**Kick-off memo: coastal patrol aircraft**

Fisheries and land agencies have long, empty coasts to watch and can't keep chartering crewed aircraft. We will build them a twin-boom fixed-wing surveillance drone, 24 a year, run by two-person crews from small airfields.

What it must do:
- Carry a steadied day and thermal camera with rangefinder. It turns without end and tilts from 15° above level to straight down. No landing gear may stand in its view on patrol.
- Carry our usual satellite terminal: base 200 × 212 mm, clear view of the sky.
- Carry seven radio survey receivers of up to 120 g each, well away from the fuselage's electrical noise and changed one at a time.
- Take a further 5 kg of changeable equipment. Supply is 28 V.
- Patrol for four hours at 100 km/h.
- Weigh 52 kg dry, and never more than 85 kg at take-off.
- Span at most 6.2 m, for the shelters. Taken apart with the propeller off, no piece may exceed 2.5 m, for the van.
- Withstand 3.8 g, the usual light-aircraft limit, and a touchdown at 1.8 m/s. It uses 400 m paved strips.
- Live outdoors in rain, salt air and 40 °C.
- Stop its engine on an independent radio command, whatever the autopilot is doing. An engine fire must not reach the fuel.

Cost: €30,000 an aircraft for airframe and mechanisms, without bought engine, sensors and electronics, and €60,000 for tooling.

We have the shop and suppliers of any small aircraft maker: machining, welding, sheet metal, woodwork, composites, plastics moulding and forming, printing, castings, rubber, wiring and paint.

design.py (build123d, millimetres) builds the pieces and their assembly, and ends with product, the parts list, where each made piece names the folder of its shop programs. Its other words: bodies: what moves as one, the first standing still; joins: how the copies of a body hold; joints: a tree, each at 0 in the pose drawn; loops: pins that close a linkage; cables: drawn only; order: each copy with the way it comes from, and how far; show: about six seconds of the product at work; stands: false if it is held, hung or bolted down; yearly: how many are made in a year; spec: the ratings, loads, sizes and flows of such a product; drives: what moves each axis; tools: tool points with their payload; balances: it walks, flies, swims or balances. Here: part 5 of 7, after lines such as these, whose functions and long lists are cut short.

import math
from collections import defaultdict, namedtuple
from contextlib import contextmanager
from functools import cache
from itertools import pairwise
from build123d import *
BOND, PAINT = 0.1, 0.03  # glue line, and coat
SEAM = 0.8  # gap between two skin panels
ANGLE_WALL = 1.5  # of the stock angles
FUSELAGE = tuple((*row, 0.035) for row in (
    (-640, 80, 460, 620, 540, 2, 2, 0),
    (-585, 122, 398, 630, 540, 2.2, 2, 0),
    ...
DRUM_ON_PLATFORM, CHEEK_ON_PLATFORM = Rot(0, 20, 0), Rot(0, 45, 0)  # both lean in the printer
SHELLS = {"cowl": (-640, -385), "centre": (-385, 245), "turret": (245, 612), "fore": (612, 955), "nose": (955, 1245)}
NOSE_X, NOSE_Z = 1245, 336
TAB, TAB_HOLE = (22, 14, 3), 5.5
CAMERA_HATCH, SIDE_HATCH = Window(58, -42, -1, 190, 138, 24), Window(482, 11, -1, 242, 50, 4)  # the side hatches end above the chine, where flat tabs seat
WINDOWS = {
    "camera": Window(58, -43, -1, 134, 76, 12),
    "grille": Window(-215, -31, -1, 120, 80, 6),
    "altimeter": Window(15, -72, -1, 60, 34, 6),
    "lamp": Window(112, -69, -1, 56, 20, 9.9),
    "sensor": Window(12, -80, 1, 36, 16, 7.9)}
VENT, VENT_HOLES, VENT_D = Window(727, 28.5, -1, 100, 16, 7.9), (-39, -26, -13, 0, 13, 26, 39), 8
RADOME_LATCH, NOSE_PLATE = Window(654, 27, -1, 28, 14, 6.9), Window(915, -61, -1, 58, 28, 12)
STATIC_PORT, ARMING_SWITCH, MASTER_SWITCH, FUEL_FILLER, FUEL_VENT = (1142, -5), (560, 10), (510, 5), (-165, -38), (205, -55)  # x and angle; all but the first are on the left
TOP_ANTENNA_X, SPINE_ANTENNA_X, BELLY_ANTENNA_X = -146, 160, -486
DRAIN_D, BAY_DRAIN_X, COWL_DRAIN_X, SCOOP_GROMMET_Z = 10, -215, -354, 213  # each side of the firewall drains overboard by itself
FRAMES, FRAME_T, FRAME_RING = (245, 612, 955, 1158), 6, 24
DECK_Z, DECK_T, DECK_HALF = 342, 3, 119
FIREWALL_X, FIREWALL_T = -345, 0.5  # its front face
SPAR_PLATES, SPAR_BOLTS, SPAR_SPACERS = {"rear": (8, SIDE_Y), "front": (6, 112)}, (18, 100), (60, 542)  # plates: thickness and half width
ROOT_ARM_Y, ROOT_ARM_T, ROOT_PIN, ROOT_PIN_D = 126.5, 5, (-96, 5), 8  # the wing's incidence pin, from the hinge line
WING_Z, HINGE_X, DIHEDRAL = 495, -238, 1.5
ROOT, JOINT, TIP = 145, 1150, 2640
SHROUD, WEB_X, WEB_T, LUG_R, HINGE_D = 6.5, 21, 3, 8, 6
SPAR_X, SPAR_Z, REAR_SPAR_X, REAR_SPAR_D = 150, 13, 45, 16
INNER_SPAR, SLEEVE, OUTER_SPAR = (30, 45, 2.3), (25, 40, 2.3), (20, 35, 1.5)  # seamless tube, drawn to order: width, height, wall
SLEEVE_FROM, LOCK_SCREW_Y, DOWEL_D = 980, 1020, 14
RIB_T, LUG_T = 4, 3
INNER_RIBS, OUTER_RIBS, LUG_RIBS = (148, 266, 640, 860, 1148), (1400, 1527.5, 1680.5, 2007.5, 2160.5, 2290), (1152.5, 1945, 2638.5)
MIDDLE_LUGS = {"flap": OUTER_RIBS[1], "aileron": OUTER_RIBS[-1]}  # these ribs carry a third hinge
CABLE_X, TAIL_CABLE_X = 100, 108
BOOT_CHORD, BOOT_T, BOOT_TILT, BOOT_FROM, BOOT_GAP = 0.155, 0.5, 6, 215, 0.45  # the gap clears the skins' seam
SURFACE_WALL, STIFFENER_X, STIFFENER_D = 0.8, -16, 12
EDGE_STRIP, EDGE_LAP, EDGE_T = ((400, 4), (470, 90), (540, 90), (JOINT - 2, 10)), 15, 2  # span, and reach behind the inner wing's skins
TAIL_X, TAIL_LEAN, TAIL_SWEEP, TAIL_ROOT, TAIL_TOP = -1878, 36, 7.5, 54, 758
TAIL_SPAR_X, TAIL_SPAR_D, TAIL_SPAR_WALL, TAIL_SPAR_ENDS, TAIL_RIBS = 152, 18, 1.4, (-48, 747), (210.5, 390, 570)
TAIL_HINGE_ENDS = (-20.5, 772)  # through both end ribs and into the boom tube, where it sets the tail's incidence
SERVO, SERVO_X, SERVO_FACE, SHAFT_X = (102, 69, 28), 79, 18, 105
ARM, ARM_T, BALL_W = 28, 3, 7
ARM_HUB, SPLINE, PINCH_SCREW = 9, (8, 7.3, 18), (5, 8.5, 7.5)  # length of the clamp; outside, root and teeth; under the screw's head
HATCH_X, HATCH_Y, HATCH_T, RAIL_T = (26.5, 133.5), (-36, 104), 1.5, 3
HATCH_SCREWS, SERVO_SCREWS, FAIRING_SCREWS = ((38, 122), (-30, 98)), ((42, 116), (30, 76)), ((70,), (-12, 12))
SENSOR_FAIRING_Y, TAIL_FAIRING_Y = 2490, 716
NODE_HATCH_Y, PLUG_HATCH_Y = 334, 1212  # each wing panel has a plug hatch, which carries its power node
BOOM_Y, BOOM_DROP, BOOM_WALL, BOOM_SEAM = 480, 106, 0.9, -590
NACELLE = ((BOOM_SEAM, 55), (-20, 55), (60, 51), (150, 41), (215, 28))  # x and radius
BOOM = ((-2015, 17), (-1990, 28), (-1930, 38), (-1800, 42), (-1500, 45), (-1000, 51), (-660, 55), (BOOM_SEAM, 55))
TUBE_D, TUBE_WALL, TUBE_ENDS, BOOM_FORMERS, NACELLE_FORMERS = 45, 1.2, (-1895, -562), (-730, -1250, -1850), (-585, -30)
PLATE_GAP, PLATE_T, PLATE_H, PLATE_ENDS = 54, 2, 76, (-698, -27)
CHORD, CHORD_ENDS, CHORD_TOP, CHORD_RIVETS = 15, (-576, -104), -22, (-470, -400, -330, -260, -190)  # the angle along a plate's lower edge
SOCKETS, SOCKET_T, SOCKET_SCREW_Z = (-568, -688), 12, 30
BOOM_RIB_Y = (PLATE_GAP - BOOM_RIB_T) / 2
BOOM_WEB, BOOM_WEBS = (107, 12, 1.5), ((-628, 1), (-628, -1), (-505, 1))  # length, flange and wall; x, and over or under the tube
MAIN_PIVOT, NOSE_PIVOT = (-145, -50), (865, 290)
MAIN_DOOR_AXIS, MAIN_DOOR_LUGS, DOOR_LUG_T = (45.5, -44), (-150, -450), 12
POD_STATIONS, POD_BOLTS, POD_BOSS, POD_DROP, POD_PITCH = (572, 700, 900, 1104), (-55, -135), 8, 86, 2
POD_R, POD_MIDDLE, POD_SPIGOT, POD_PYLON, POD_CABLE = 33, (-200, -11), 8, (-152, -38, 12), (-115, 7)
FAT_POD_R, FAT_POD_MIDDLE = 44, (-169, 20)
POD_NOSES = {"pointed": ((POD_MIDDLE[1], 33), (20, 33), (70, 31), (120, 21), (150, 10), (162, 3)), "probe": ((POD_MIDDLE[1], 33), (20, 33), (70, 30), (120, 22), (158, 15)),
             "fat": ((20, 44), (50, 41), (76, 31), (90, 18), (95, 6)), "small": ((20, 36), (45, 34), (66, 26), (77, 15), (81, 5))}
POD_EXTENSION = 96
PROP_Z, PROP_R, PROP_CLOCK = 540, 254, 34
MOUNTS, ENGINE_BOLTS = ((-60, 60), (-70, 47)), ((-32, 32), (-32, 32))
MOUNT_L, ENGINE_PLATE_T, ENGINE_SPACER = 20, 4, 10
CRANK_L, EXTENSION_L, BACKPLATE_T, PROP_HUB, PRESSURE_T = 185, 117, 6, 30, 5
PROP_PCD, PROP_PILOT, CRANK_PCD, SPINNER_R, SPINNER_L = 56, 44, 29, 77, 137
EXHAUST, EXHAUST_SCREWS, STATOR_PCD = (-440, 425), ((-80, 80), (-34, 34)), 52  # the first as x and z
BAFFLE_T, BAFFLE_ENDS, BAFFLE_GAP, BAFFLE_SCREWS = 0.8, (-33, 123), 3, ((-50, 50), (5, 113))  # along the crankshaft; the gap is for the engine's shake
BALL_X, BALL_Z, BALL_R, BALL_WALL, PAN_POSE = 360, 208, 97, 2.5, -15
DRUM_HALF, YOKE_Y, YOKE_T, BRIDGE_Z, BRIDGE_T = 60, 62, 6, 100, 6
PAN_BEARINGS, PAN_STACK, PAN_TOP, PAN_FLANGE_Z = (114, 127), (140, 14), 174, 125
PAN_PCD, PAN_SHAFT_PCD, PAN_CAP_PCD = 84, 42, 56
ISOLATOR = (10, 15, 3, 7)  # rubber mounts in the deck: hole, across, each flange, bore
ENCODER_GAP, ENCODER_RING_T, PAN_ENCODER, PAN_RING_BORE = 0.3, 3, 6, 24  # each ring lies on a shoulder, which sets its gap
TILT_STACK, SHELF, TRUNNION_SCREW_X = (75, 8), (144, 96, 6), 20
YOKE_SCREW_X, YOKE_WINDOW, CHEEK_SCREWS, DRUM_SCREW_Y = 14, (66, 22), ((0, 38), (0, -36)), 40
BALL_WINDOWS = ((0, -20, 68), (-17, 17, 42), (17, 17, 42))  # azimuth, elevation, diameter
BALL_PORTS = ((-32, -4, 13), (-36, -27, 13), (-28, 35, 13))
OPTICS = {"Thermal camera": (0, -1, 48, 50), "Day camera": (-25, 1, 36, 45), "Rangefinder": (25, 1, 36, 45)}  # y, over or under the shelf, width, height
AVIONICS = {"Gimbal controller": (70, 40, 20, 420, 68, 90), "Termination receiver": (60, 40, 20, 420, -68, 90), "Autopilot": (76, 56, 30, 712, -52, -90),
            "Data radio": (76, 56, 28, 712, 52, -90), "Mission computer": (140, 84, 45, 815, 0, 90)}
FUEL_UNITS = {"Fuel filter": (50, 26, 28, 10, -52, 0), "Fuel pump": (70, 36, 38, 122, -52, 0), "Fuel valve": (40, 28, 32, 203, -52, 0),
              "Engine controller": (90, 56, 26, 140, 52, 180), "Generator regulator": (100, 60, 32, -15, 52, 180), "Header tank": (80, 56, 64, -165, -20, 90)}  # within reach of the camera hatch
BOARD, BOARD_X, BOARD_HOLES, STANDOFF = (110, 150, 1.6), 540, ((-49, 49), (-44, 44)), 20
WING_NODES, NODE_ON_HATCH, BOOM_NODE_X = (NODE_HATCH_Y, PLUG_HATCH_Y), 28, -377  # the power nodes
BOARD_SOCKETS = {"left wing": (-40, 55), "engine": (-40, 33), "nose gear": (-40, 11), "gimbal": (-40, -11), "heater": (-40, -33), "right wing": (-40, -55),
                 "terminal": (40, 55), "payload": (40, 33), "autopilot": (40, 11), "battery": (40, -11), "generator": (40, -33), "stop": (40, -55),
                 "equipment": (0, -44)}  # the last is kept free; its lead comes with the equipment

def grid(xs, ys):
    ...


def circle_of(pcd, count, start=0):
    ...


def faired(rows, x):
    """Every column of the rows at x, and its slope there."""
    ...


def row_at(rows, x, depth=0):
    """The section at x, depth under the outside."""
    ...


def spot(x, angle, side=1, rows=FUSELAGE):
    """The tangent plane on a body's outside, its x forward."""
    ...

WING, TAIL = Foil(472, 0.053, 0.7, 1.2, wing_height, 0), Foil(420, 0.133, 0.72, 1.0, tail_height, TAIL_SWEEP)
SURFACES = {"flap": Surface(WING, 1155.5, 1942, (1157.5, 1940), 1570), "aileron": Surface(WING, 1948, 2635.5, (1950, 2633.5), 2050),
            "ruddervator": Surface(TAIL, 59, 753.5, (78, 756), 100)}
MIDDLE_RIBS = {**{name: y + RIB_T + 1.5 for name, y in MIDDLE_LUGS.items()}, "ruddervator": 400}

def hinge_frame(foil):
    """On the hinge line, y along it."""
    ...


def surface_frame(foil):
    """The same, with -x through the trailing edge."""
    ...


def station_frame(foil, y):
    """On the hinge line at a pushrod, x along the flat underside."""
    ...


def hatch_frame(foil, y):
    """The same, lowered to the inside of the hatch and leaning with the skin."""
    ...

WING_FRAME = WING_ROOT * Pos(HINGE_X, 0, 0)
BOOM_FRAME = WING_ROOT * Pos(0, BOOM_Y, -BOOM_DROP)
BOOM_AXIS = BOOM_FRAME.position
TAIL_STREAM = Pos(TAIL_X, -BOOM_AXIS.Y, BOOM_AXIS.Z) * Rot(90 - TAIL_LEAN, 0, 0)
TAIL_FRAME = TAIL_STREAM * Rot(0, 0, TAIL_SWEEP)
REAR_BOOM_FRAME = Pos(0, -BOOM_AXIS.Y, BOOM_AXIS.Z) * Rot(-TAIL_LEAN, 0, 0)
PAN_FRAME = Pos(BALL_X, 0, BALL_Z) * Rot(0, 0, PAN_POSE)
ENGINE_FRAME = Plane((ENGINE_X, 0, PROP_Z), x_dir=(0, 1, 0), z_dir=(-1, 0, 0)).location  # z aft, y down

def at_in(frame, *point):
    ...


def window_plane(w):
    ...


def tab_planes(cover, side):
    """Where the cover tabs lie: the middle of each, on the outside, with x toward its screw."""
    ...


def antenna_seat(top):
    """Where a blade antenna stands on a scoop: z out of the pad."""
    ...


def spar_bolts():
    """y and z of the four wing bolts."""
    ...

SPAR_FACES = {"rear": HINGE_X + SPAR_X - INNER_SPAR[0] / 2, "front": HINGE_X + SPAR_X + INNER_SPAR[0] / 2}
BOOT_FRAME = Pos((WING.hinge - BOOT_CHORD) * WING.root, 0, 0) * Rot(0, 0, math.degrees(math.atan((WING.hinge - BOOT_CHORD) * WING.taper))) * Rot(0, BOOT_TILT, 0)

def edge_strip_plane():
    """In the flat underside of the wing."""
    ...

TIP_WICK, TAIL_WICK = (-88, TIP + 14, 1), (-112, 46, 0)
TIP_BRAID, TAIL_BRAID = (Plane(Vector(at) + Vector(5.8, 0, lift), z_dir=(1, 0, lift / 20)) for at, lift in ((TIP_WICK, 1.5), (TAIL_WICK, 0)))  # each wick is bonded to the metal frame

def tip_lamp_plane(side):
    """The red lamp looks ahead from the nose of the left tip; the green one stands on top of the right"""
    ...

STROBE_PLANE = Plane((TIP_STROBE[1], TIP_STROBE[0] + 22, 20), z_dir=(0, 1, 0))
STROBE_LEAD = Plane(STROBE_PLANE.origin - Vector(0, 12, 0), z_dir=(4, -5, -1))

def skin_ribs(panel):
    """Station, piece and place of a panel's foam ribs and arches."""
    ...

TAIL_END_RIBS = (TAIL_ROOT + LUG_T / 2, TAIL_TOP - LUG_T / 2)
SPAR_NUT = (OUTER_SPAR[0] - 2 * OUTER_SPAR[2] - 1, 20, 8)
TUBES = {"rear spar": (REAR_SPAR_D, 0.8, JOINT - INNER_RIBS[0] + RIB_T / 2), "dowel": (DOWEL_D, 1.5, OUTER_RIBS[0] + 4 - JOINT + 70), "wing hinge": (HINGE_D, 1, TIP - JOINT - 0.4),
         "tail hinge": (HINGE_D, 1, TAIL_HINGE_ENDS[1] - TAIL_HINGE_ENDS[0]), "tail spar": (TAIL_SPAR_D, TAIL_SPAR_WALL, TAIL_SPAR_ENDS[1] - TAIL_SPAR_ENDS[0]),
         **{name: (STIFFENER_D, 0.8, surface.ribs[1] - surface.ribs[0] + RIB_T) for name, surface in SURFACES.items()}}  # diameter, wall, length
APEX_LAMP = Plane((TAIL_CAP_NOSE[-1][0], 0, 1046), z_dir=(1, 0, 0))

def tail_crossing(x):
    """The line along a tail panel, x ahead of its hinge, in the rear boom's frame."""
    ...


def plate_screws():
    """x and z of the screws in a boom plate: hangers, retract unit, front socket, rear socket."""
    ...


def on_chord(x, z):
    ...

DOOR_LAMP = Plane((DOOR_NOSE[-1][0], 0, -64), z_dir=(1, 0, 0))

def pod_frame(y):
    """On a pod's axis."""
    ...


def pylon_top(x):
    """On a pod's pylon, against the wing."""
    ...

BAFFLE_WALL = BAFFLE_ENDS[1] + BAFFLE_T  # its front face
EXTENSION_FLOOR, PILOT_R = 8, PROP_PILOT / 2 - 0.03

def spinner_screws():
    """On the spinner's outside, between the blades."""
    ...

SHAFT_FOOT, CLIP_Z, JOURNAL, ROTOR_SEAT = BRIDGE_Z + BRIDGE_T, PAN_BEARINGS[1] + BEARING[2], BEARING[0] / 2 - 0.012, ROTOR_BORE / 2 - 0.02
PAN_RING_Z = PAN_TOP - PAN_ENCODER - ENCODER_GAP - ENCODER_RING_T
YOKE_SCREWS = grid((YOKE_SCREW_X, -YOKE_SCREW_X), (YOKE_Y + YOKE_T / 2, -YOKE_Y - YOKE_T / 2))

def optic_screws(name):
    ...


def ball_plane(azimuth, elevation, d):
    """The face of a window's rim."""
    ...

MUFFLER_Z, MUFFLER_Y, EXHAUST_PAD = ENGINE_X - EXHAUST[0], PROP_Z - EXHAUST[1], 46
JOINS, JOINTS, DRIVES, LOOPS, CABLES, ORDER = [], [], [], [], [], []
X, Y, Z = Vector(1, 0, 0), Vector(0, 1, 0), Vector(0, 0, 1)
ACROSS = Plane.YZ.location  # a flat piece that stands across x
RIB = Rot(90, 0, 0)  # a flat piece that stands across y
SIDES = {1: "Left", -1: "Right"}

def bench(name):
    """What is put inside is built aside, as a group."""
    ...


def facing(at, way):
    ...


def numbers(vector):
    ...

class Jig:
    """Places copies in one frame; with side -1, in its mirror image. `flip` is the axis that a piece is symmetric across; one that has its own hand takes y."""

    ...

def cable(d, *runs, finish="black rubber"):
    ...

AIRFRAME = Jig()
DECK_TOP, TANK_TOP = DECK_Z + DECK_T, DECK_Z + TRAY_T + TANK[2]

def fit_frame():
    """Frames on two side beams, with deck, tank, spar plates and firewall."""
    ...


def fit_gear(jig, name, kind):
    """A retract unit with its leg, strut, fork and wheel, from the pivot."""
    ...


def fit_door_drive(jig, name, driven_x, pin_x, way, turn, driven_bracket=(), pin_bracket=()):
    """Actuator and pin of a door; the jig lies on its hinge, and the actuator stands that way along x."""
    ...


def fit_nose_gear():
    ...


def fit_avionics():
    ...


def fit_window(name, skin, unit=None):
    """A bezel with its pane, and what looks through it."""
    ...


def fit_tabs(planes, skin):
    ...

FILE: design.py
def cover_screws(planes, lift=0):
    for plane in planes:
        AIRFRAME(plane).screws("Button screw M3x6", [(TAB_HOLE, 0, lift)])


def fit_shells(frames):
    jig, shells = AIRFRAME, {}
    for name in ("centre", "turret", "fore"):
        x0, x1 = SHELLS[name]
        for side in SIDES:
            with bench(f"{SIDES[side].lower()} {name} shell") as group:
                shell = shells[name, side] = jig.put(f"{SIDES[side]} {name} shell", glue=[copy for x, copy in frames.items() if x0 <= x <= x1])
                if (name, side) == ("turret", SIDE_HATCH.side):
                    jig.put("Side hatch seal", way=-window_plane(SIDE_HATCH).z_dir, travel=20, glue=shell)
                fit_tabs([p for p in tab_planes("radome", side) + tab_planes("clips", side) if x0 < p.origin.X < x1], shell)
                fit_tabs(tab_planes("nose", side) * (name == "fore") + tab_planes("side hatch", side) * ((name, side) == ("turret", SIDE_HATCH.side)), shell)
                if name == "centre":
                    fit_tabs(tab_planes("cowl", side) + tab_planes("hatch", side) * (side < 0), shell)
                    for window, unit in (("grille", None), ("altimeter", "Laser altimeter"), ("lamp", "Belly lamp"), ("sensor", "Ground camera")):
                        if WINDOWS[window].side == side:
                            fit_window(window, shell, unit)
                for piece, where in (("Fuel filler", FUEL_FILLER), ("Fuel vent", FUEL_VENT), ("Arming switch", ARMING_SWITCH)):
                    if side > 0 and x0 < where[0] < x1:
                        jig(spot(*where)).put(piece, way=Z, travel=30, glue=shell)
                if (name, side) == ("turret", 1):
                    jig(spot(*MASTER_SWITCH)).put("Master switch", way=-Z, travel=30, glue=shell)
                if (name, side) == ("centre", 1):
                    jig.put("Antenna pad", way=-Z, travel=20, glue=shell)
                if (name, side) == ("fore", NOSE_PLATE.side):
                    jig(window_plane(NOSE_PLATE)).put("Nose plate", way=Z, travel=20, glue=shell)
            jig.bring(group, Y * side, 220)
    with bench("nose cone") as group:
        cone = shells["nose"] = jig.put("Nose cone")
        fit_tabs([p for side in SIDES for p in tab_planes("radome", side) + tab_planes("clips", side) if p.origin.X > SHELLS["nose"][0]], cone)
    jig.bring(group, X, 230)
    for side in SIDES:
        cover_screws(tab_planes("nose", side), PAINT)
        cover_screws(tab_planes("clips", side))
        jig(spot(*STATIC_PORT, side)).put("Static port", way=Z, travel=30, glue=cone)
    return shells


def fit_surface(jig, side_name, name):
    """A flap, aileron or ruddervator, built aside; the jig is its panel's."""
    surface = SURFACES[name]
    body = jig(surface_frame(surface.foil), f"{side_name.lower()} {name}")
    with bench(body.body) as group:
        lower = body.put(f"{side_name} {name} lower skin")
        ribs = [body.plate(f"{name.capitalize()} horn", Pos(0, surface.servo + (BALL_W + ARM_T) / 2, 0) * RIB, Z, 70, lower)]
        for end, y, word in zip((-1, 1), surface.ribs, ("inner", "outer")):
            ribs.append(body.plate(f"{name.capitalize()} {word} rib", Pos(0, y, 0) * RIB, Z, 50, lower))
            body.put("Hinge bush", facing((0, y + end * RIB_T / 2, 0), Y * end), Y * end, 30, ribs[-1])
        ribs.append(body.plate(f"{name.capitalize()} middle rib", Pos(0, MIDDLE_RIBS[name], 0) * RIB, Z, 50, lower))
        if name in MIDDLE_LUGS:
            body.put("Hinge bush", facing((0, MIDDLE_RIBS[name] - RIB_T / 2, 0), -Y), -Y, 30, ribs[-1])
        body.put(f"{name.capitalize()} stiffener", facing((STIFFENER_X, surface.ribs[0] - RIB_T / 2, 0), Y), Y, TUBES[name][2] + 20, ribs)
        body.put(f"{side_name} {name} upper skin", way=Z, travel=50, glue=ribs + [lower])
        if surface.foil.sweep:
            body.put("Hinge spacer", facing((0, surface.ribs[0] - RIB_T / 2 - 1, 0), -Y), -Y, 30)
    body(Rot(0, 0, -surface.foil.sweep)).bring(group, -X, 60)
    return body


def fit_rails(jig, foil, station, skin):
    hatch = jig(hatch_frame(foil, station))
    return [hatch.plate("Hatch rail", Pos(sum(HATCH_X) / 2, y, RAIL_T / 2) * Rot(0, 0, turn), Z, 70, skin) for y, turn in zip(HATCH_SCREWS[1], (180, 0))]


def fit_servo(jig, name, surface):
    """A servo on its hatch drives the surface 1:1 through a pushrod."""
    foil, y = SURFACES[name].foil, SURFACES[name].servo
    hatch, station = jig(hatch_frame(foil, y)), jig(station_frame(foil, y), surface.body)
    arm = hatch(Pos(SHAFT_X, 0, SERVO[2] / 2), surface.body + " arm")
    horn = at_in(arm.frame.inverse() * station.frame, 0, 0, -ARM) + Z * ARM
    link = arm(Pos(0, 0, -ARM) * Rot(0, math.degrees(math.atan2(horn.Z, -horn.X)), 0), surface.body + " pushrod")
    with bench(link.body) as pushrod:
        link.put("Pushrod", facing((-horn.length / 2 + 40, 0, 0), X))
        link.bring([link.place("Ball link", Rot(0, 0, 180)), arm.place("Link ball", Pos(0, 0, -ARM))], X, 20)
        link.bring([link.place("Ball link", Pos(-horn.length, 0, 0)), station.place("Link ball", Pos(0, 0, -ARM))], -X, 20)
    with bench(surface.body + " hatch") as lid:
        hatch.clinch(3, [(x, y, 0) for x, y in grid(*FAIRING_SCREWS)], Z, hatch.plate("Servo hatch", Pos(0, 0, -HATCH_T / 2)))
    with bench(surface.body + " servo") as group:
        unit = hatch.place("Servo", Pos(SHAFT_X, 0, SERVO[2] / 2), flip="z"), arm.place("Servo shaft", flip="z")
        hatch.bring(unit)
        arm.join([arm.put("Servo arm", way=-Y, travel=20, flip="x")], unit[1], "clamp")
        arm.screws("Cap screw M3x10", [(PINCH_SCREW[0] * arm.side, *PINCH_SCREW[1:])], X * arm.side)
        arm.screws("Button screw M4x8", [(0, BALL_W / 2, 0)], -Y)
        hatch.bring(lid, -Z, 40)
        hatch.screws("Button screw M4x8", [(x, y, -HATCH_T) for x, y in grid(*SERVO_SCREWS)], -Z)
    hatch.bring(group, -Z, 60)
    hatch.screws("Button screw M3x5", [(x, y, -HATCH_T) for x, y in grid(*HATCH_SCREWS)], -Z)
    hatch.bring(pushrod, -Z, 40)
    arm.screws("Cap screw M3x10", [(0, -BALL_W / 2, -ARM)], -Y)
    station.screws("Cap screw M3x10", [(0, -BALL_W / 2, -ARM)], -Y)
    hatch.put("Pushrod fairing", Pos(0, 0, -HATCH_T), -Z, 40)
    hatch.screws("Button screw M3x8", [(x, y, -HATCH_T - 4) for x, y in grid(*FAIRING_SCREWS)], -Z)
    limits, speed = {"flap": ((0, 35), 20), "aileron": ((-20, 20), 150), "ruddervator": ((-25, 25), 150)}[name]
    surface.hinge(surface.body, "airframe", -Y, limits, unit, 6, 11.3, speed)
    arm.hinge(arm.body, "airframe", -Y)
    link.hinge(link.body, arm.body, -Y)
    LOOPS.append({"between": [link.body, surface.body], "type": "ball", "at": numbers(station.at(0, 0, -ARM)), "axis": numbers(station.way(Y))})


def node_frame(y):
    """On the inside of the hatch at that station."""
    return hatch_frame(WING, y) * Pos(CABLE_X, NODE_ON_HATCH, 0)


def fit_node_hatches(side):
    """Last of a wing, when the leads of nacelle, outer wing and pods are plugged in."""
    jig = Jig(WING_FRAME, side)
    for panel, y in zip(("inner", "outer"), WING_NODES):
        hatch = jig(hatch_frame(WING, y))
        with bench(f"{SIDES[side].lower()} {panel} plug hatch") as group:
            jig.put("Power node", node_frame(y), Z, 20, hatch.plate("Plug hatch", Pos(0, 0, -HATCH_T / 2)))  # on double-sided tape
        hatch.bring(group, -Z, 40)
        hatch.screws("Button screw M3x5", [(*p, -HATCH_T) for p in grid(*HATCH_SCREWS)], -Z)


def fit_ribs(jig, panel, row, end, spar):
    """Threaded on the spar from its end, root first: the row of stations and pieces, and the foam ribs and arches between them."""
    row = [(y, piece, Pos(0, y, 0) * RIB) for y, piece in row] + skin_ribs(panel)
    return [jig.plate(piece, place, Y, end - y, spar) for y, piece, place in sorted(row)]


def fit_inner_wing(side):
    jig, word = Jig(WING_FRAME, side), SIDES[side]
    with bench(f"{word.lower()} inner wing") as wing:
        spar = jig.put("Inner spar", Pos(SPAR_X, 0, SPAR_Z), flip="x")
        jig.bring([jig.place("Spar bush", facing((SPAR_X - INNER_SPAR[0] / 2, y, SPAR_Z), X), spar) for y in SPAR_BOLTS], -X, 40)
        with bench(f"{word.lower()} root arm") as group:
            jig.plate("Root arm", Pos(0, ROOT_ARM_Y, 0) * RIB, glue=spar)
            for piece, way in (("Incidence pin", -Y), ("Lock nut M8", Y)):
                jig.put(piece, facing(Vector(ROOT_PIN[0], ROOT_ARM_Y, ROOT_PIN[1]) + way * ROOT_ARM_T / 2, way), way, 30)
        jig.bring(group, -Y, 160)
        row = [(y, f"Inner rib {k}") for k, y in enumerate(INNER_RIBS, 1)] + [(BOOM_Y + y, "Boom rib") for y in (BOOM_RIB_Y, -BOOM_RIB_Y)] + [(y, "Pod hardpoint") for y in POD_STATIONS]
        ribs = fit_ribs(jig, "inner", row, JOINT + 20, spar)
        ribs = [rib for rib in ribs if "rib" in rib]
        jig.put("Rear spar", facing((REAR_SPAR_X, JOINT, SPAR_Z), -Y), Y, JOINT - 90, [rib for rib in ribs if "foam" not in rib])
        with bench(f"{word.lower()} inner lower skin") as skin:
            lower = jig.put(f"{word} inner wing lower skin", glue=ribs)
            fit_rails(jig, WING, NODE_HATCH_Y, lower)
        jig.bring(skin, -Z)
        upper = jig.put(f"{word} inner wing upper skin", way=Z, travel=90, glue=ribs + [lower])
        for which, way, skin in (("rear", -X, lower), ("lower", -Z, lower), ("upper", Z, upper), ("front", Y, upper)):
            jig.put(f"{word} root cuff {which}", way=way, travel=JOINT - 100 if way is Y else 180, glue=skin)
        jig(edge_strip_plane()).plate("Trailing edge strip", Pos(0, 0, -BOND - EDGE_T / 2), -Z, 20, lower)
        jig(BOOT_FRAME).put(f"{word} inner boot", Pos(BOOT_GAP, 0, 0), way=X, travel=90, glue=[lower, upper])
    jig.bring(wing, Y, 220)


def fit_outer_wing(side):
    jig, word = Jig(WING_FRAME, side), SIDES[side]
    hinge = jig(hinge_frame(WING))
    with bench(f"{word.lower()} outer wing") as wing:
        spar = jig.put("Outer spar", Pos(SPAR_X, 0, SPAR_Z), flip="x")
        jig.put("Spar sleeve", Pos(SPAR_X, 0, SPAR_Z), -Y, 190, spar, "x")
        jig.plate("Spar nut", Pos(SPAR_X, LOCK_SCREW_Y, SPAR_Z - OUTER_SPAR[1] / 2 + OUTER_SPAR[2] + SPAR_NUT[2] / 2 + BOND / 2), -Y, 70, spar)
        row = [(y, f"Outer rib {k}") for k, y in enumerate(OUTER_RIBS, 1)] + [(y, f"Hinge rib {k}") for k, y in enumerate(LUG_RIBS, 1)]
        ribs = fit_ribs(jig, "outer", row, TIP + 20, spar)
        hard = [rib for rib in ribs if rib.startswith(("Outer rib", "Hinge rib"))]
        jig.put("Wing dowel", facing((REAR_SPAR_X, OUTER_RIBS[0] + 4, SPAR_Z), -Y), -Y, 270, hard[:2])
        web = jig.plate("Wing web", Pos(WEB_X + WEB_T / 2, 0, 0) * ACROSS, -X, 50, hard)
        with bench(f"{word.lower()} outer lower skin") as skin:
            lower = jig.put(f"{word} outer wing lower skin", glue=ribs + [web])
            rails = [rail for y in (PLUG_HATCH_Y, SURFACES["flap"].servo, SURFACES["aileron"].servo) for rail in fit_rails(jig, WING, y, lower)]
            for rail, rib in zip(rails[2:], [rib for rib in hard if "Outer" in rib][1:]):
                jig.join([rail], rib)
        jig.bring(skin, -Z)
        upper = jig.put(f"{word} outer wing upper skin", way=Z, travel=90, glue=ribs + [web, lower])
        jig(BOOT_FRAME).put(f"{word} outer boot", Pos(BOOT_GAP, 0, 0), way=X, travel=90, glue=[lower, upper])
        surfaces = {name: fit_surface(jig, word, name) for name in ("flap", "aileron")}
        hinge.put("Wing hinge rod", facing((0, JOINT + 0.2, 0), Y), -Y, TIP - JOINT + 20)  # captive between tip and inner wing; it is drawn out to change a surface
        for name, surface in surfaces.items():
            fit_servo(jig, name, surface)
        under = jig(hatch_frame(WING, SENSOR_FAIRING_Y) * Pos(0, 0, -WING.wall - 2 * BOND))
        under.put("Magnetometer", Pos(74, 0, 0) * Rot(180, 0, 0), -Z, 20, lower)
        under.put("Sensor fairing", way=-Z, travel=30, glue=lower)
        rear, front = jig.jointed(f"{word} tip", "tip", Y, 130, ribs[-1:])
        jig(tip_lamp_plane(side)).put("Red lamp" if side > 0 else "Green lamp", way=Z, travel=20, glue=front)
        jig(STROBE_PLANE).put("Strobe", way=Z, travel=20, glue=rear)
        jig.put("Static wick", Pos(TIP_WICK), -X, 40, rear)
    jig.bring(wing, Y, 200)
    jig.screws("Cap screw M5x16", [(SPAR_X, LOCK_SCREW_Y, SPAR_Z - INNER_SPAR[1] / 2)], -Z)

def fit_nacelle(side):
    jig, name = Jig(BOOM_FRAME, side), SIDES[side].lower()
    hangers, retract, front, rear = plate_screws()
    outside = PLATE_GAP / 2 + PLATE_T
    upright = Jig(Pos(0, side * BOOM_AXIS.Y, BOOM_AXIS.Z) * Rot(side * DIHEDRAL, 0, 0))  # for what is alike on both sides, not mirrored

    def plate_fixings(points, piece="Button screw M4x8", packing=0):
        for way in (1, -1):
            jig.screws(piece, [(x, way * (outside + packing), z) for x, z in points], Y * way)

    with bench(name + " gear") as gear:
        leg, fork = fit_gear(upright(Pos(MAIN_PIVOT[0], 0, MAIN_PIVOT[1])), name, "main")
    plates, sides = [], []
    for way in (side, -side):
        with bench(f"{name} nacelle's {SIDES[way].lower()} plate") as group:
            plates.append(upright.plate("Boom plate", Pos(0, way * (outside - PLATE_T / 2), 0) * RIB))
            upright.put(f"{SIDES[way]} boom chord", Plane((0, way * outside, CHORD_TOP), x_dir=-Z, z_dir=X * way).location, Y * way, 20, plates[-1])
            upright.rivets(PLATE_T + ANGLE_WALL, [(x, way * PLATE_GAP / 2, -SOCKET_SCREW_Z) for x in CHORD_RIVETS], Y * -way)
        sides.append(group)
    with bench(name + " nacelle") as nacelle:
        jig.bring(sides[0])
        jig.plate("Boom socket", Pos(SOCKETS[0], 0, 0) * ACROSS, -Y)
        jig.put("Power node", Pos(BOOM_NODE_X, PLATE_GAP / 2, 26) * RIB, -Y, 20, plates[0])
        webs = [jig.put("Boom web", Pos(x, 0, over * PLATE_H / 2) * Rot(90 + 90 * over, 0, 0), -Y, glue=plates[0]) for x, over in BOOM_WEBS]
        jig.bring(gear, -Y)
        jig.bring(sides[1], -Y, 20)
        jig.join(plates[1:], webs)
        plate_fixings([(x, z) for x, z in retract + front if not on_chord(x, z)])
        plate_fixings([(x, z) for x, z in retract + front if on_chord(x, z)], "Button screw M4x10", ANGLE_WALL)
        formers = [jig.plate("Nacelle former", Pos(x, 0, 0) * ACROSS, X * way, 130, plates) for x, way in zip(NACELLE_FORMERS, (-1, 1))]
        jig.plate("Boom socket", Pos(SOCKETS[1], 0, 0) * ACROSS, -X, 30)
        plate_fixings(rear)
        lower = jig.put("Nacelle lower skin", Rot(180, 0, 0), -Z, 90, formers)
        upper = jig.put("Nacelle upper skin", way=Z, travel=120, glue=formers + [lower])
        jig.jointed("Pylon", "pylon", Z, 80, [upper])
        cap = jig.put("Nacelle cap", facing((NACELLE[-1][0], 0, 0), X), X, 20, [lower, upper])
        jig.put("Ice sensor", facing((NACELLE[-1][0] + 17, 0, 0), X), X, 20, cap)
        jig.put("Nacelle blade", way=-Z, travel=20, glue=lower)
        nose = jig.put("Blister nose", way=-Z, glue=lower)
        jig(DOOR_LAMP).put("Landing lamp", way=Z, travel=20, glue=nose)
        hinge, gap = jig(Pos(0, *MAIN_DOOR_AXIS)), DOOR_LUG_T / 2 + 0.5
        brackets = [hinge.plate(piece, Pos(x + way * (gap + 10), 0, 0) * ACROSS, Y - Z, 30, lower) for piece, x, way in zip(("Door actuator bracket", "Door pin bracket"), MAIN_DOOR_LUGS, (1, -1))]
    jig.bring(nacelle, -Z, 80)
    for way in (1, -1):
        jig.screws("Button screw M4x8", [(x, way * outside, z) for x, z in hangers], Y * way, (Y * way * 24, Z * -200) * (way < 0))
    with bench(name + " door") as door:
        blister = jig(body=name + " door").put("Main door")
        jig(body=name + " door").put("Blister tail", way=-X, travel=20, glue=blister)
        for piece, x in zip(("Driven door lug", "Door lug"), MAIN_DOOR_LUGS):
            hinge(body=name + " door").plate(piece, Pos(x, 0, 0) * ACROSS, Y, 20, blister)
    jig.bring(door, -Z)
    fit_door_drive(hinge, name, MAIN_DOOR_LUGS[0] + gap, MAIN_DOOR_LUGS[1] + DOOR_LUG_T / 2 - 2, 1, 1, *brackets)
    return leg, fork


def stream_rib(y):
    return Pos(-y * math.tan(math.radians(TAIL_SWEEP)), y, 0) * RIB


def fit_tail_panel(side):
    jig, stream, word = Jig(TAIL_FRAME, -side), Jig(TAIL_STREAM, -side), SIDES[side]
    with bench(f"{word.lower()} tail") as panel:
        spar = jig.put("Tail spar", facing((TAIL_SPAR_X, TAIL_SPAR_ENDS[0], 0), Y))
        ribs = [stream.place("Tail root rib", stream_rib(TAIL_END_RIBS[0]), spar, "z")]
        jig.bring(ribs[0], -Y, 140)
        ribs += fit_ribs(jig, "tail", [(y, f"Tail rib {k}") for k, y in enumerate(TAIL_RIBS, 1)], 780, spar)
        ribs.append(stream.place("Tail top rib", stream_rib(TAIL_END_RIBS[1]), spar, "z"))
        jig.bring(ribs[-1], Y, 50)
        web = jig.plate("Tail web", Pos(WEB_X + WEB_T / 2, 0, 0) * ACROSS, -Z, 50, [rib for rib in ribs if rib.startswith("Tail rib")])
        with bench(f"{word.lower()} tail inner skin") as skin:
            inner = jig.put(f"{word} tail inner skin", glue=ribs + [web])
            jig.join(fit_rails(jig, TAIL, SURFACES["ruddervator"].servo, inner)[1:], next(rib for rib in ribs if rib.startswith("Tail rib 1")))
        jig.bring(skin, -Z)
        jig.put(f"{word} tail outer skin", way=Z, glue=ribs + [web, inner])
        surface = fit_surface(jig, word, "ruddervator")
        jig.put("Tail hinge rod", facing((0, TAIL_HINGE_ENDS[0], 0), Y), Y, 810)  # captive between boom tube and cap
        fit_servo(jig, "ruddervator", surface)
        jig.put("Tail blister", Pos(0, TAIL_FAIRING_Y, 0), -Z, 20, inner)
    return panel, spar, ribs


def fit_rear_boom(side, spar, root_rib):
    jig, stream, word = Jig(REAR_BOOM_FRAME, -side), Jig(TAIL_STREAM, -side), SIDES[side]
    with bench(f"{word.lower()} boom") as boom:
        tube = jig.put(f"{word} boom tube", glue=spar)
        jig.put("Boom sleeve", Pos(tail_crossing(TAIL_SPAR_X).position), -X, 200, [tube, spar])
        formers = [jig.plate(f"Boom former {k}", Pos(x, 0, 0) * ACROSS, -X, x - TUBE_ENDS[0] + 20, tube) for k, x in enumerate(BOOM_FORMERS, 1)]
        lower = jig.put("Boom lower skin", Rot(180, 0, 0), -Z, 70, formers)
        upper = jig.put("Boom upper skin", way=Z, travel=70, glue=formers + [lower])
        jig.put("Tail lamp", facing((BOOM[0][0], 0, 0), -X), -X, 20, [lower, upper])
        roots = stream.jointed("Tail root", "tail root", Y, 60, [upper], "z")
        stream.join(roots[1:], root_rib)
        stream.put("Static wick", Pos(TAIL_WICK), -X, 40, roots[0])
    return boom


def fit_tail():
    panels = {side: fit_tail_panel(side) for side in SIDES}
    booms = {side: fit_rear_boom(side, spar, ribs[0]) for side, (panel, spar, ribs) in panels.items()}
    with bench("tail") as tail:
        AIRFRAME.put("Apex joiner", glue=[spar for panel, spar, ribs in panels.values()])
        for side in SIDES:
            Jig(TAIL_FRAME, -side).bring(panels[side][0], -Y, 160)
        for side in SIDES:
            Jig(TAIL_FRAME, -side).bring(booms[side], -Y, 140)
        tops = [ribs[-1] for panel, spar, ribs in panels.values()]
        rear, front = AIRFRAME.jointed("Tail cap", "tail cap", Z, 140, tops)  # the rear length lies on peelable sealant and comes off for the hinge rods
        AIRFRAME(APEX_LAMP).put("Beacon", way=Z, travel=20, glue=front)
    AIRFRAME.bring(tail, -X, 160)
    for side in SIDES:
        Jig(BOOM_FRAME, side).screws("Cap screw M5x75", [(SOCKETS[0], 0, PLATE_H / 2)])


PODS = {-1: (("plain", "probe", "long", True), ("fat", "fat", "fat", False), ("small", "small", None, False), ("plain", "pointed", "short", False)),
        1: (None, ("small", "small", None, False), ("plain", "probe", "long", False), ("plain", "pointed", "short", False))}  # body, nose, tail and extension at each station


def fit_pod(side, y, kind, nose, tail, extended):
    jig = Jig(pod_frame(y), side)
    with bench(f"{SIDES[side].lower()} pod {y}") as pod:
        last = body = jig.put(f"{kind.capitalize()} pod body")
        jig.put(f"{kind.capitalize()} pod receiver", facing((POD_NOSES[nose][0][0] - 22, 0, 0), X), X, 40, body)
        cone = jig.put(f"{nose.capitalize()} pod nose", way=X, travel=30, glue=body)
        if nose == "probe":
            jig.put("Pod probe", facing((POD_NOSES[nose][-1][0], 0, 0), X), X, 20, cone)
        if extended:
            last = jig.put("Pod extension", Pos(POD_MIDDLE[0], 0, 0), -X, 30, body)
        if tail:
            jig.put(f"{tail.capitalize()} pod tail", Pos((FAT_POD_MIDDLE if kind == "fat" else POD_MIDDLE)[0] - POD_EXTENSION * extended, 0, 0), -X, 30, last)
        if side > 0 and nose == "pointed":
            jig.put("Pod fin", way=-Z, travel=30, glue=body)
    jig.bring(pod, -Z, 60)
    for x in POD_BOLTS:
        jig(pylon_top(x)).screws("Cap screw M4x16", [(0, 0, -6)], -Z)


def fit_engine():
    jig = Jig(ENGINE_FRAME)
    crank, plate = jig(body="propeller"), -ENGINE_SPACER - ENGINE_PLATE_T
    with bench("power module") as module:
        unit = jig.place("Engine"), crank.place("Crankshaft")
        jig.bring(unit)
        baffle = jig.put("Cooling baffle", RIB, -Y, 100)
        jig.screws("Button screw M4x8", [(x, -BAFFLE_T, z) for x, z in grid(*BAFFLE_SCREWS)], -Y)
        jig.put("Baffle seal", RIB * Pos(0, 0, BAFFLE_T), -Y, 100, baffle)
        jig.bring([jig.place("Engine spacer", Pos(x, y, -ENGINE_SPACER)) for x, y in grid(*ENGINE_BOLTS)], -Z, 20)
        jig.plate("Engine plate", Pos(0, 0, plate + ENGINE_PLATE_T / 2), -Y, 150)
        jig.screws("Cap screw M6x25", [(x, y, plate) for x, y in grid(*ENGINE_BOLTS)], -Z)
        jig.put("Baffle front seal", RIB * Pos(0, 0, BAFFLE_T), -Z, 30, baffle)
        jig.put("Generator stator", way=Z, travel=70)
        jig.screws("Cap screw M4x30", [(x, y, 160) for x, y in circle_of(STATOR_PCD, 4, 45)])
        crank.put("Generator rotor", way=Z)
        crank.put("Propeller extension", Pos(0, 0, CRANK_L), Z, 30)
        crank.screws("Cap screw M5x20", [(x, y, CRANK_L + EXTENSION_FLOOR) for x, y in circle_of(CRANK_PCD, 6)])
        jig.put("Muffler", way=Y, travel=30)
        jig.screws("Button screw M5x12", [(x, EXHAUST_PAD + 4, MUFFLER_Z + z) for x, z in grid(*EXHAUST_SCREWS)], Y)
    jig.bring(module, Z, 60)
    jig.screws("Cap screw M6x10", [(y, -z, -ENGINE_SPACER) for y, z in grid(*MOUNTS)])
    jig.put("Baffle wall seal", Pos(0, 0, BAFFLE_WALL) * Rot(180, 0, 0), -Y, 130, baffle)
    crank.hinge("propeller", "airframe", -Z, None, unit, 18, 21, 42000)


def fit_propeller():
    jig = Jig(ENGINE_FRAME * Pos(0, 0, CRANK_L + EXTENSION_L) * Rot(0, 0, PROP_CLOCK), body="propeller")
    jig.plate("Spinner backplate", Pos(0, 0, BACKPLATE_T / 2), Z, 30)
    jig.put("Propeller", Pos(0, 0, BACKPLATE_T), Z, 30)
    top = BACKPLATE_T + PROP_HUB + PRESSURE_T
    jig.plate("Pressure plate", Pos(0, 0, top - PRESSURE_T / 2), Z, 20)
    jig.screws("Cap screw M5x50", [(x, y, top) for x, y in circle_of(PROP_PCD, 6, 30)])
    jig.put("Spinner", way=Z, travel=70)
    for plane in spinner_screws():
        jig(plane).screws("Button screw M3x8", [(0, 0, 0)])


def fit_bearing(fixed, turning, local, way, housing):
    """Both rings and the balls go in together; the outer ring is bonded in its seat."""
    rings = [fixed.place("Bearing outer ring", local, housing), turning.place("Bearing inner ring", local), fixed.place("Bearing balls", local)]
    fixed.bring(rings, way, 75)
    return rings[1]


def fit_turret():
    base = Jig(PAN_FRAME * Rot(0, 0, -PAN_POSE))
    yoke, tilt = Jig(PAN_FRAME, body="yoke"), Jig(PAN_FRAME, body="drum")
    with bench("pan drive") as drive:
        housing = base.put("Pan housing")
        rings = [fit_bearing(base, yoke, Pos(0, 0, PAN_BEARINGS[0]), Z, housing)]
        base.put("Bearing spacer", way=Z, travel=70)
        rings.append(fit_bearing(base, yoke, Pos(0, 0, PAN_BEARINGS[1]), Z, housing))
        shaft = yoke.put("Pan shaft", way=-Z, travel=80, glue=rings)
        yoke.join([yoke.put("Circlip", Pos(0, 0, CLIP_Z + 0.05), Z)], shaft, "snap")
        pan = base.put("Pan stator", Pos(0, 0, PAN_STACK[0]), Z, 50, housing), yoke.put("Pan rotor", Pos(0, 0, PAN_STACK[0]), Z, 50, shaft)
        yoke.put("Pan encoder ring", Pos(0, 0, PAN_RING_Z), Z, 20, shaft)
        with bench("pan cap") as cap:
            plate = base.plate("Pan cap", Pos(0, 0, PAN_TOP + 1))
            base.put("Pan encoder", Pos(0, 0, PAN_TOP - PAN_ENCODER), -Z, 20, plate)
            base.bring([base.place("Slip ring", Pos(0, 0, PAN_TOP - 2.4), plate), yoke.place("Slip ring rotor", Pos(0, 0, PAN_TOP - 2.4), shaft)], -Z, 30)
        base.bring(cap, Z, 30)
        base.screws("Button screw M3x8", [(x, y, PAN_TOP + 2) for x, y in circle_of(PAN_CAP_PCD, 4)])
        yoke.plate("Yoke bridge", Pos(0, 0, BRIDGE_Z + BRIDGE_T / 2), -Z, 20)
        yoke.screws("Button screw M4x10", [(x, y, BRIDGE_Z) for x, y in circle_of(PAN_SHAFT_PCD, 4, 45)], -Z)
    outward = {side: Plane((0, 0, 0), x_dir=X * -side, z_dir=Y * side).location for side in SIDES}
    with bench("camera ball") as turret:
        shelf = tilt.plate("Optics shelf")
        for name in sorted(OPTICS):
            y, over = OPTICS[name][:2]
            tilt.put(name, Pos(0, y, over * SHELF[2] / 2), Z * over, 20)
        for name in OPTICS:
            tilt.screws("Cap screw M3x10", [(x, y, -OPTICS[name][1] * SHELF[2] / 2) for x, y in optic_screws(name)], Z * -OPTICS[name][1])
        tilt.put("Gimbal IMU", Pos(-5, -31.5, -SHELF[2] / 2) * Rot(180, 0, 0), -Z, 20, shelf)
        trunnions, drums = {}, []
        for side in SIDES:
            trunnions[side] = tilt(outward[side]).put("Trunnion", way=Z, travel=20)
            tilt(outward[side]).screws("Cap screw M3x12", [(x, 0, SHELF[1] / 2 + 5) for x in (TRUNNION_SCREW_X, -TRUNNION_SCREW_X)])
        for end, piece in ((1, "Drum front"), (-1, "Drum rear")):
            drums.append(tilt.put(piece, DRUM_ON_PLATFORM.inverse(), X * end, 110))
            tilt.screws("Cap screw M3x12", [(end * (SHELF[0] / 2 + 6), y, 0) for y in (DRUM_SCREW_Y, -DRUM_SCREW_Y)], X * end)
            for window in (BALL_WINDOWS + BALL_PORTS) * (end > 0):
                tilt(ball_plane(*window)).put(f"Ball window {window[2]}", Pos(0, 0, -3), Z, 20, drums[0])
        for side in SIDES:
            arm, shaft = yoke(outward[side]), tilt(outward[side])
            shaft.put("Tilt seal", Pos(0, 0, DRUM_HALF), Z, 40, drums)
            with bench(f"{SIDES[side].lower()} yoke arm") as group:
                seat = arm.put("Yoke arm", Pos(0, 0, YOKE_Y))
                arm.join([fit_bearing(arm, shaft, Pos(0, 0, YOKE_Y), -Z, seat)], trunnions[side])
            arm.bring(group, Z, 40)
            if side > 0:
                motor = arm.put("Tilt stator", Pos(0, 0, TILT_STACK[0]), Z, 30, seat), shaft.put("Tilt rotor", Pos(0, 0, TILT_STACK[0]), Z, 30, trunnions[side])
            else:
                shaft.put("Tilt encoder ring", Pos(0, 0, TILT_STACK[0] - 2), Z, 30, trunnions[side])
                arm.put("Tilt encoder", Pos(0, 0, TILT_STACK[0]), Z, 30, seat)
        yoke.bring(drive, Z, 30)
        yoke.screws("Cap screw M3x12", [(x, y, SHAFT_FOOT) for x, y in YOKE_SCREWS])
        for side in SIDES:
            arm = yoke(outward[side] * Pos(0, 0, YOKE_Y))
            arm.put("Cheek", CHEEK_ON_PLATFORM.inverse(), Z, 40)
            arm.screws("Cap screw M3x20", [(x, y, YOKE_T + 14) for x, y in CHEEK_SCREWS])
    base.bring(turret, -Z, 200)
    base.screws("Cap screw M5x16", [(x, y, DECK_TOP + ISOLATOR[2] + 1 - BALL_Z) for x, y in circle_of(PAN_PCD, 4, 45)])
    yoke.hinge("pan", "airframe", Z, None, pan, 0.42, 1.2, 120)
    tilt.hinge("tilt", "yoke", Y, (-20, 90), motor, 0.25, 0.7, 120)


def fit_covers(shells):
    jig, centre = AIRFRAME, [shells["centre", side] for side in SIDES]
    for side, word in SIDES.items():
        with bench(f"{word.lower()} cowl") as group:
            cowl = jig.put(f"{word} cowl")
            fit_tabs(tab_planes("cowl seam", side) * (side > 0), cowl)
            jig.put(f"{word} top scoop tail", way=Z, glue=cowl)
            scoop = jig.put(f"{word} belly scoop rear", way=-Z, travel=120, glue=cowl)
            if side > 0:
                jig(antenna_seat(False)).put("Belly antenna", way=Z, travel=20, glue=scoop)
        jig.bring(group, Y * side, 200)
        cover_screws(tab_planes("cowl", side))
    cover_screws(tab_planes("cowl seam", -1))
    jig.put("Antenna grommet", facing((TOP_ANTENNA_X, 0, row_at(FUSELAGE, TOP_ANTENNA_X).z1), (-faired(FUSELAGE, TOP_ANTENNA_X)[1][3], 0, 1)), Z, 20)
    with bench("top scoop") as scoop:
        top = jig.jointed("Top scoop", "top scoop", X, 20, [])
        jig(antenna_seat(True)).put("Top antenna", way=Z, travel=20, glue=top[-1])
    jig.bring(scoop, Z, 150)
    jig.join(top, centre)
    with bench("scoop wall") as group:
        wall = jig.plate("Scoop wall", Pos(FIREWALL_X - FIREWALL_T / 2, 0, 0) * ACROSS)
        jig.put("Antenna grommet", facing((FIREWALL_X, 0, SCOOP_GROMMET_Z), X), X, 20, wall)  # in fireproof sealant
    with bench("belly scoop") as scoop:
        left = [jig.put(f"Left belly scoop {which}", way=X, travel=20) for which in ("middle", "front")]
        jig.bring(group, -Y, 130)
        right = [jig.put(f"Right belly scoop {which}", way=-Y, travel=130) for which in ("middle", "front")]
    jig.join([wall], [left[0], right[0]])
    jig.bring(scoop, -Z, 230)
    for a, b in [left, right, *zip(left, right), *((length, shell) for half, shell in zip((left, right), centre) for length in half)]:
        jig.join([a], b)
    jig.put("Spine antenna", Pos(SPINE_ANTENNA_X, 0, row_at(FUSELAGE, SPINE_ANTENNA_X - 20).z1 + 0.1), Z, 20, "Antenna pad-1")
    with bench("camera hatch") as hatch:
        frame = fit_window("camera", jig.put("Camera hatch"), "Side camera")
    frame.bring(hatch, Z, 70)
    cover_screws(tab_planes("hatch", -1))
    for word in ("Front", "Rear"):
        jig.put(word + " side hatch", way=Y * SIDE_HATCH.side, travel=30)
    cover_screws(tab_planes("side hatch", SIDE_HATCH.side))
    nose = jig(facing((NOSE_X - SEAM / 2 + BOND, 0, NOSE_Z), X))
    cap = nose.put("Nose cap", way=Z, travel=20, glue=shells["nose"])
    socket = nose.put("Probe socket", Pos(0, 0, 34), Z, 40, cap)
    nose.put("Air data probe", Pos(0, 0, 34), Z, 40, socket)
    with bench("radome") as radome:
        cover = jig.put("Radome")
        jig.put("Radome seal", way=-Z, travel=170, glue=cover)
        jig(window_plane(VENT)).put("Vent membrane", way=-Z, travel=20, glue=cover)
        for piece, where in (("Vent plate", VENT), ("Radome latch", RADOME_LATCH)):  # the latch is only a plate; screws hold the cover
            jig(window_plane(where)).put(piece, way=Z, travel=20, glue=cover)
    jig.bring(radome, Z, 170)
    cover_screws(tab_planes("radome", 1) + tab_planes("radome", -1))


def fit_aircraft():
    frames = fit_frame()
    gear = {0: fit_nose_gear()}
    fit_avionics()
    shells = fit_shells(frames)
    for side in SIDES:
        fit_inner_wing(side)
    AIRFRAME.screws("Cap screw M8x45", [(SPAR_FACES["front"] + SPAR_PLATES["front"][0], y, z) for y, z in spar_bolts()], X, (X * 360, Z * 140))  # with the radome off, a long key reaches them over the tank
    for side in SIDES:
        gear[side] = fit_nacelle(side)
        fit_outer_wing(side)
        for y, pod in zip(POD_STATIONS, PODS[side]):
            if pod:
                fit_pod(side, y, *pod)
        fit_node_hatches(side)
    fit_engine()
    for piece, sides in (("Front", SIDES), ("Left", [1]), ("Right", [-1])):
        AIRFRAME.put(piece + " turret collar", way=-Z, travel=70, glue=[shells["turret", side] for side in sides])
    fit_turret()
    fit_covers(shells)
    fit_propeller()
    fit_tail()
    return gear


GEAR = fit_aircraft()


# ---------------------------------------------------------------- harness and hoses

def air(*points):
    return AIRFRAME.points(*points)


def at_board(name):
    """Out of a socket of the power board."""
    x, y = BOARD_SOCKETS[name]
    return air((BOARD_X + x, y, DECK_TOP + STANDOFF + BOARD[2] + 10), (BOARD_X + x * 1.15, y, DECK_TOP + STANDOFF + 32))


def at_unit(name, shift=0):
    """Into the socket of a box on the deck or under the tray."""
    length, width, height, x, y, turn = (AVIONICS | FUEL_UNITS)[name]
    z = DECK_TOP + height / 2 if name in AVIONICS else DECK_Z - height / 2
    return Jig(Pos(x, y, z) * Rot(0, 0, turn)).points((shift * 2, -width / 2 - 14, 0), (shift, -width / 2 - 5, 0))


def at_servo(jig, name):
    return jig(hatch_frame(SURFACES[name].foil, SURFACES[name].servo)).points((SHAFT_X - 46, 88, 31), (SHAFT_X - 42, 100, 24), (SHAFT_X - 26, 102, 19), (SHAFT_X - 20, SERVO_FACE + SERVO[1] + 4, SERVO[2] / 2 + 4))


def behind(plane, *depths):
    return Jig(plane.location).points(*((0, 0, -depth) for depth in depths))


def lay_brake(leg, fork, start):
    """Round the pivot and down the back of the leg, with a loop for the strut."""
    cable(3, start, leg.points((26, 4, 36), (22, 6, 100), (22, 6, 160), (20, 6, 221), (30, 8, 261)), fork.points((18, 16, -4), (27, 19, 20), (35, 18, 42), (31, 15.4, 50), (26, 13, 54)))


def lay_wing(side):
    wing, boom, tail = Jig(WING_FRAME, side), Jig(BOOM_FRAME, side), Jig(TAIL_FRAME, -side)
    inner, outer = (wing(node_frame(y)) for y in WING_NODES)
    hub, x = boom(Pos(BOOM_NODE_X, PLATE_GAP / 2 - 14, 26)), CABLE_X
    along, boom_ribs = lambda dx, z, *spans: wing.points(*((x + dx, y, z) for y in spans)), (BOOM_Y - BOOM_RIB_Y, BOOM_Y + BOOM_RIB_Y)
    cable(7, at_board(SIDES[side].lower() + " wing"), Jig(side=side).points((470, 92, 392), (400, 108, 392), (FRAMES[0], 109, 400), (60, 109, 440), (-60, 109, 466), (-128, 109, 472),
          (-144, 108, 496), (-146, 112, 515), (-144, 128, 516)), along(0, 19, 152, INNER_RIBS[1], 302), inner.points((0, -30, 12), (0, -10, 7)))
    cable(6, inner.points((8, 10, 7), (8, 30, 14)), along(8, 22, 440, *boom_ribs, 572), along(6, 22, 700, 860, 1000, JOINT), outer.points((0, -34, 12), (0, -10, 7)))
    for k, (y, pod) in enumerate(zip(POD_STATIONS, PODS[side])):
        if pod:
            drop = POD_CABLE[0] - HINGE_X
            cable(3, inner.points((-10 + 3.5 * k, 10, 7), (-6 + 3.5 * k, 26, 14)), along(-1 + 3.5 * k, 13, *[s for s in (440, *boom_ribs, 537, 640, 672, 860, 1054) if s < y]),
                  wing.points((drop - 12, y - 18, 15), (drop - 2, y + 5, 12), (drop, y + POD_CABLE[1], -8)), Jig(pod_frame(y), side).points((POD_CABLE[0], 6, 55), (-100, 3, 18), (-76, 14, 0), (-52, 14, 0), (POD_NOSES[pod[1]][0][0] - 22, 12, 0)))
            if pod[1] == "probe":
                cable(2.4, Jig(pod_frame(y), side).points((POD_MIDDLE[1] - 10, 8, 0), (60, 4, 0), (POD_NOSES["probe"][-1][0] - 7, 0, 0)))
    outward = lambda dx, z: outer.points((dx, 10, 7), (dx, 34, 16)) + along(dx, z, 1330, OUTER_RIBS[0], 1490)
    cable(4, outward(-12, 16), along(-8, 21, OUTER_RIBS[1]), wing.points((84, 1566, 24), (76, 1642, 24)), at_servo(wing, "flap"))
    cable(4, outward(-6, 18), along(-4, 24, 1560, 1660), along(-6, 20, 1730, 1945, 2010), wing.points((84, 2046, 24), (76, 2122, 24)), at_servo(wing, "aileron"))
    to_tip = lambda dx: outward(dx, 18) + along(dx + 1, 24, 1560, 1660) + along(dx, 19, 1730, 1945) + along(dx, 24, 2040, 2150) + along(dx, 16, 2203, 2290)
    cable(3, to_tip(-1), wing.points((x - 2, 2420, 12), (x, SENSOR_FAIRING_Y - 10, 6), (x, SENSOR_FAIRING_Y, -8), (x - 3, SENSOR_FAIRING_Y, -17), (89, SENSOR_FAIRING_Y, -15)))
    cable(3, to_tip(3), along(3, 14, TIP - 10, TIP + 10), wing.points((140, TIP + 30, 14)), wing(tip_lamp_plane(side)).points((0, 0, -22), (0, 0, -7)))
    cable(3, to_tip(7), along(4, 18, TIP - 10, TIP + 10), wing.points((60, TIP + 34, 15)), wing(STROBE_LEAD).points((0, 0, 56), (0, 0, 30), (0, 0, 4)), wing(STROBE_PLANE).points((0, 0, -7)))
    cable(6, inner.points((-15, 0, 7), (-55, 0, 7), (-78, 3, 10)), wing.points((6, 380, 12), (6, 419, 14), (10, boom_ribs[0], 14), (8, 476, 8), (8, 480, -10)), boom.points((-236, 0, 60), (-270, 4, 34), (-335, 12, 26)), hub.points((15, 7, 0)))
    ahead = lambda dy, z: hub.points((10, 0, z - 26), (14, dy, z - 26)) + boom.points((-300, 8 + dy, z), (-190, 8 + dy, z))
    cable(3, ahead(-8, 18)[:-1], boom.points(*((MAIN_PIVOT[0] - dx, 0, z) for dx, z in ((50, 6), (34, -10), (20, -12)))))
    cable(3, ahead(-12, 30), boom.points((-130, -4, 30), (-20, -4, 30), (100, 0, 8), (190, 0, 0), (NACELLE[-1][0] + 11, 0, 0)))
    cable(3, ahead(-16, 33), boom.points((-130, -8, 24), (-62, -6, 14), (-50, -4, -4), (-50, -2, -36), (-62, 0, -49), (-80, 0, -54), (-92, 0, -62), (-82, 0, -70)), boom(DOOR_LAMP).points((0, 0, -14), (0, 0, -3)))
    cable(2, hub.points((-10, 0, -6), (-8, -6, -14)), boom.points((-340, 20, 10), (-130, 18, 14), (-84, 18, 20), (-72, 28, 21), (-76, 38, 12), (-88, 41, -12), (-92, 41, -31), (-92, 41.5, -39), (-97, 45, -44), (MAIN_DOOR_LUGS[0] + 44.5, *MAIN_DOOR_AXIS)))
    lay_brake(*GEAR[side], hub.points((4, 0, -6), (8, -6, -14)) + boom.points((-300, 10, 4), (MAIN_PIVOT[0] - 46, 8, -6), (MAIN_PIVOT[0] - 30, 8, -16)))
    rear = Jig(REAR_BOOM_FRAME, -side)
    aft = lambda dy, dz: hub.points((-15, 4, dz), (-34, 0, dz)) + boom.points((-450, 10, 22 + dz), (-520, 11, 19 + dz), (-560, 11, dz), (-590, 11, dz)) + rear.points((-1200, dy, dz), (-1690, dy, dz), (-1745, dy, dz))
    up_the_tail = lambda dx: tail.points(*((TAIL_CABLE_X + dx, y, 0) for y in (4, 30, 48)))
    cable(4, aft(13.6, 0), up_the_tail(-2.5), tail.points((102, 70, 8), (94, 100, 10.5), (90, 126, 10.5), (88, 162, 10.6), (84, 173, 11)), at_servo(tail, "ruddervator"))
    cable(3, aft(-13.6, 5), rear.points((-1860, -10, 0), (-1900, -10, 0), (BOOM[0][0] + 8, 0, 0)))
    stream = Jig(TAIL_STREAM, -side)
    cable(1.5, wing(TIP_BRAID).points((0, 0, 0), (0, 0, 40), (0, 0, 72)), wing.points((16, TIP + 12, 10), (32, TIP + 6, 12), (34, TIP, 12)), finish="copper")
    cable(1.5, stream(TAIL_BRAID).points((0, 0, 0), (0, 0, 34)), stream.points((-30, 47, 4), (-6, 47, 6), (40, 47, 0), (84, 47, 0), (98, 43, 3), (102, 34, 3), (92, TUBE_D / 2, 0)), finish="copper")
    if side > 0:
        cable(3, aft(-13.6, -4), up_the_tail(2.5), tail.points((122, 70, 0), (133, 100, 0), (133, 140, 0), (133, 184, 0), (124, 199, 2), (TAIL_CABLE_X + 4, 204, 4), (TAIL_CABLE_X, 260, 0), (TAIL_CABLE_X, 740, 0), (TAIL_CABLE_X, 775, 0)), air((-1850, 12, 1060), (-1800, 4, 1064)), behind(APEX_LAMP, 30, 7))


def lay_turret():
    yoke, drum, base = Jig(PAN_FRAME, body="yoke"), Jig(PAN_FRAME, body="drum"), Jig(Pos(BALL_X, 0, BALL_Z))
    cable(4, at_unit("Gimbal controller", 3)[::-1], base.points((88, 56, 172), (40, 30, 196), (4, 20, 202), (0, 3, 196), (0, 0, PAN_TOP + 5.6)))
    for shift, end in ((-3, PAN_STACK[0] + PAN_STACK[1] + 4), (0, PAN_TOP)):
        cable(2.4, at_unit("Gimbal controller", shift)[::-1], base.points((86, 64 + shift, 172), (20, 52 + shift, 186), (-15 + shift / 2, 26, 192), (-14.6 + shift * 0.7, 14.6 - shift * 0.7, 182), (-14.6 + shift * 0.7, 14.6 - shift * 0.7, end)))
    down = lambda dx, side: yoke.points((dx, side * 2, PAN_TOP - 20), (dx, side * 2, 116), (dx, side * 9, 104), (dx, side * 32, 103), (dx, side * 46, 108.5), (dx, side * 66, 110), (dx, side * 74.5, 105), (dx, side * 73, 92),
                                         (dx, side * 72, 60), (dx * 2, side * 73, 52), (dx + math.copysign(9, dx), side * 76, 41))
    cable(2.4, down(-2, 1), yoke.points((-10, 85, 30), (-7, 89, 23), (-5, 87, 21)))
    cable(2.4, down(-2, -1), yoke.points((-10, -85, 30), (-7, -88, 22), (-5, -82, 20)))
    for dx, side, name in ((1, 1, "Rangefinder"), (1, -1, "Day camera"), (3.4, 1, "Thermal camera")):
        y, over, width, height = OPTICS[name]
        cable(2.2, down(dx, side), yoke.points((dx + 8, side * 86, 28), (dx + 3, side * 91, 14), (dx, side * 86, 2)), drum.points((dx, side * 70, 0), (dx, side * 52, over * 3), (dx, side * 46, over * 10), (dx, y + side * width / 2, over * 20)))
    cable(1.6, down(3.4, -1), yoke.points((11.4, -86, 28), (6.4, -91, 14), (3.4, -86, 2)), drum.points((3.4, -70, 0), (3.4, -52, -3), (3, -43, -6), (0, -37.5, -7)))  # the IMU
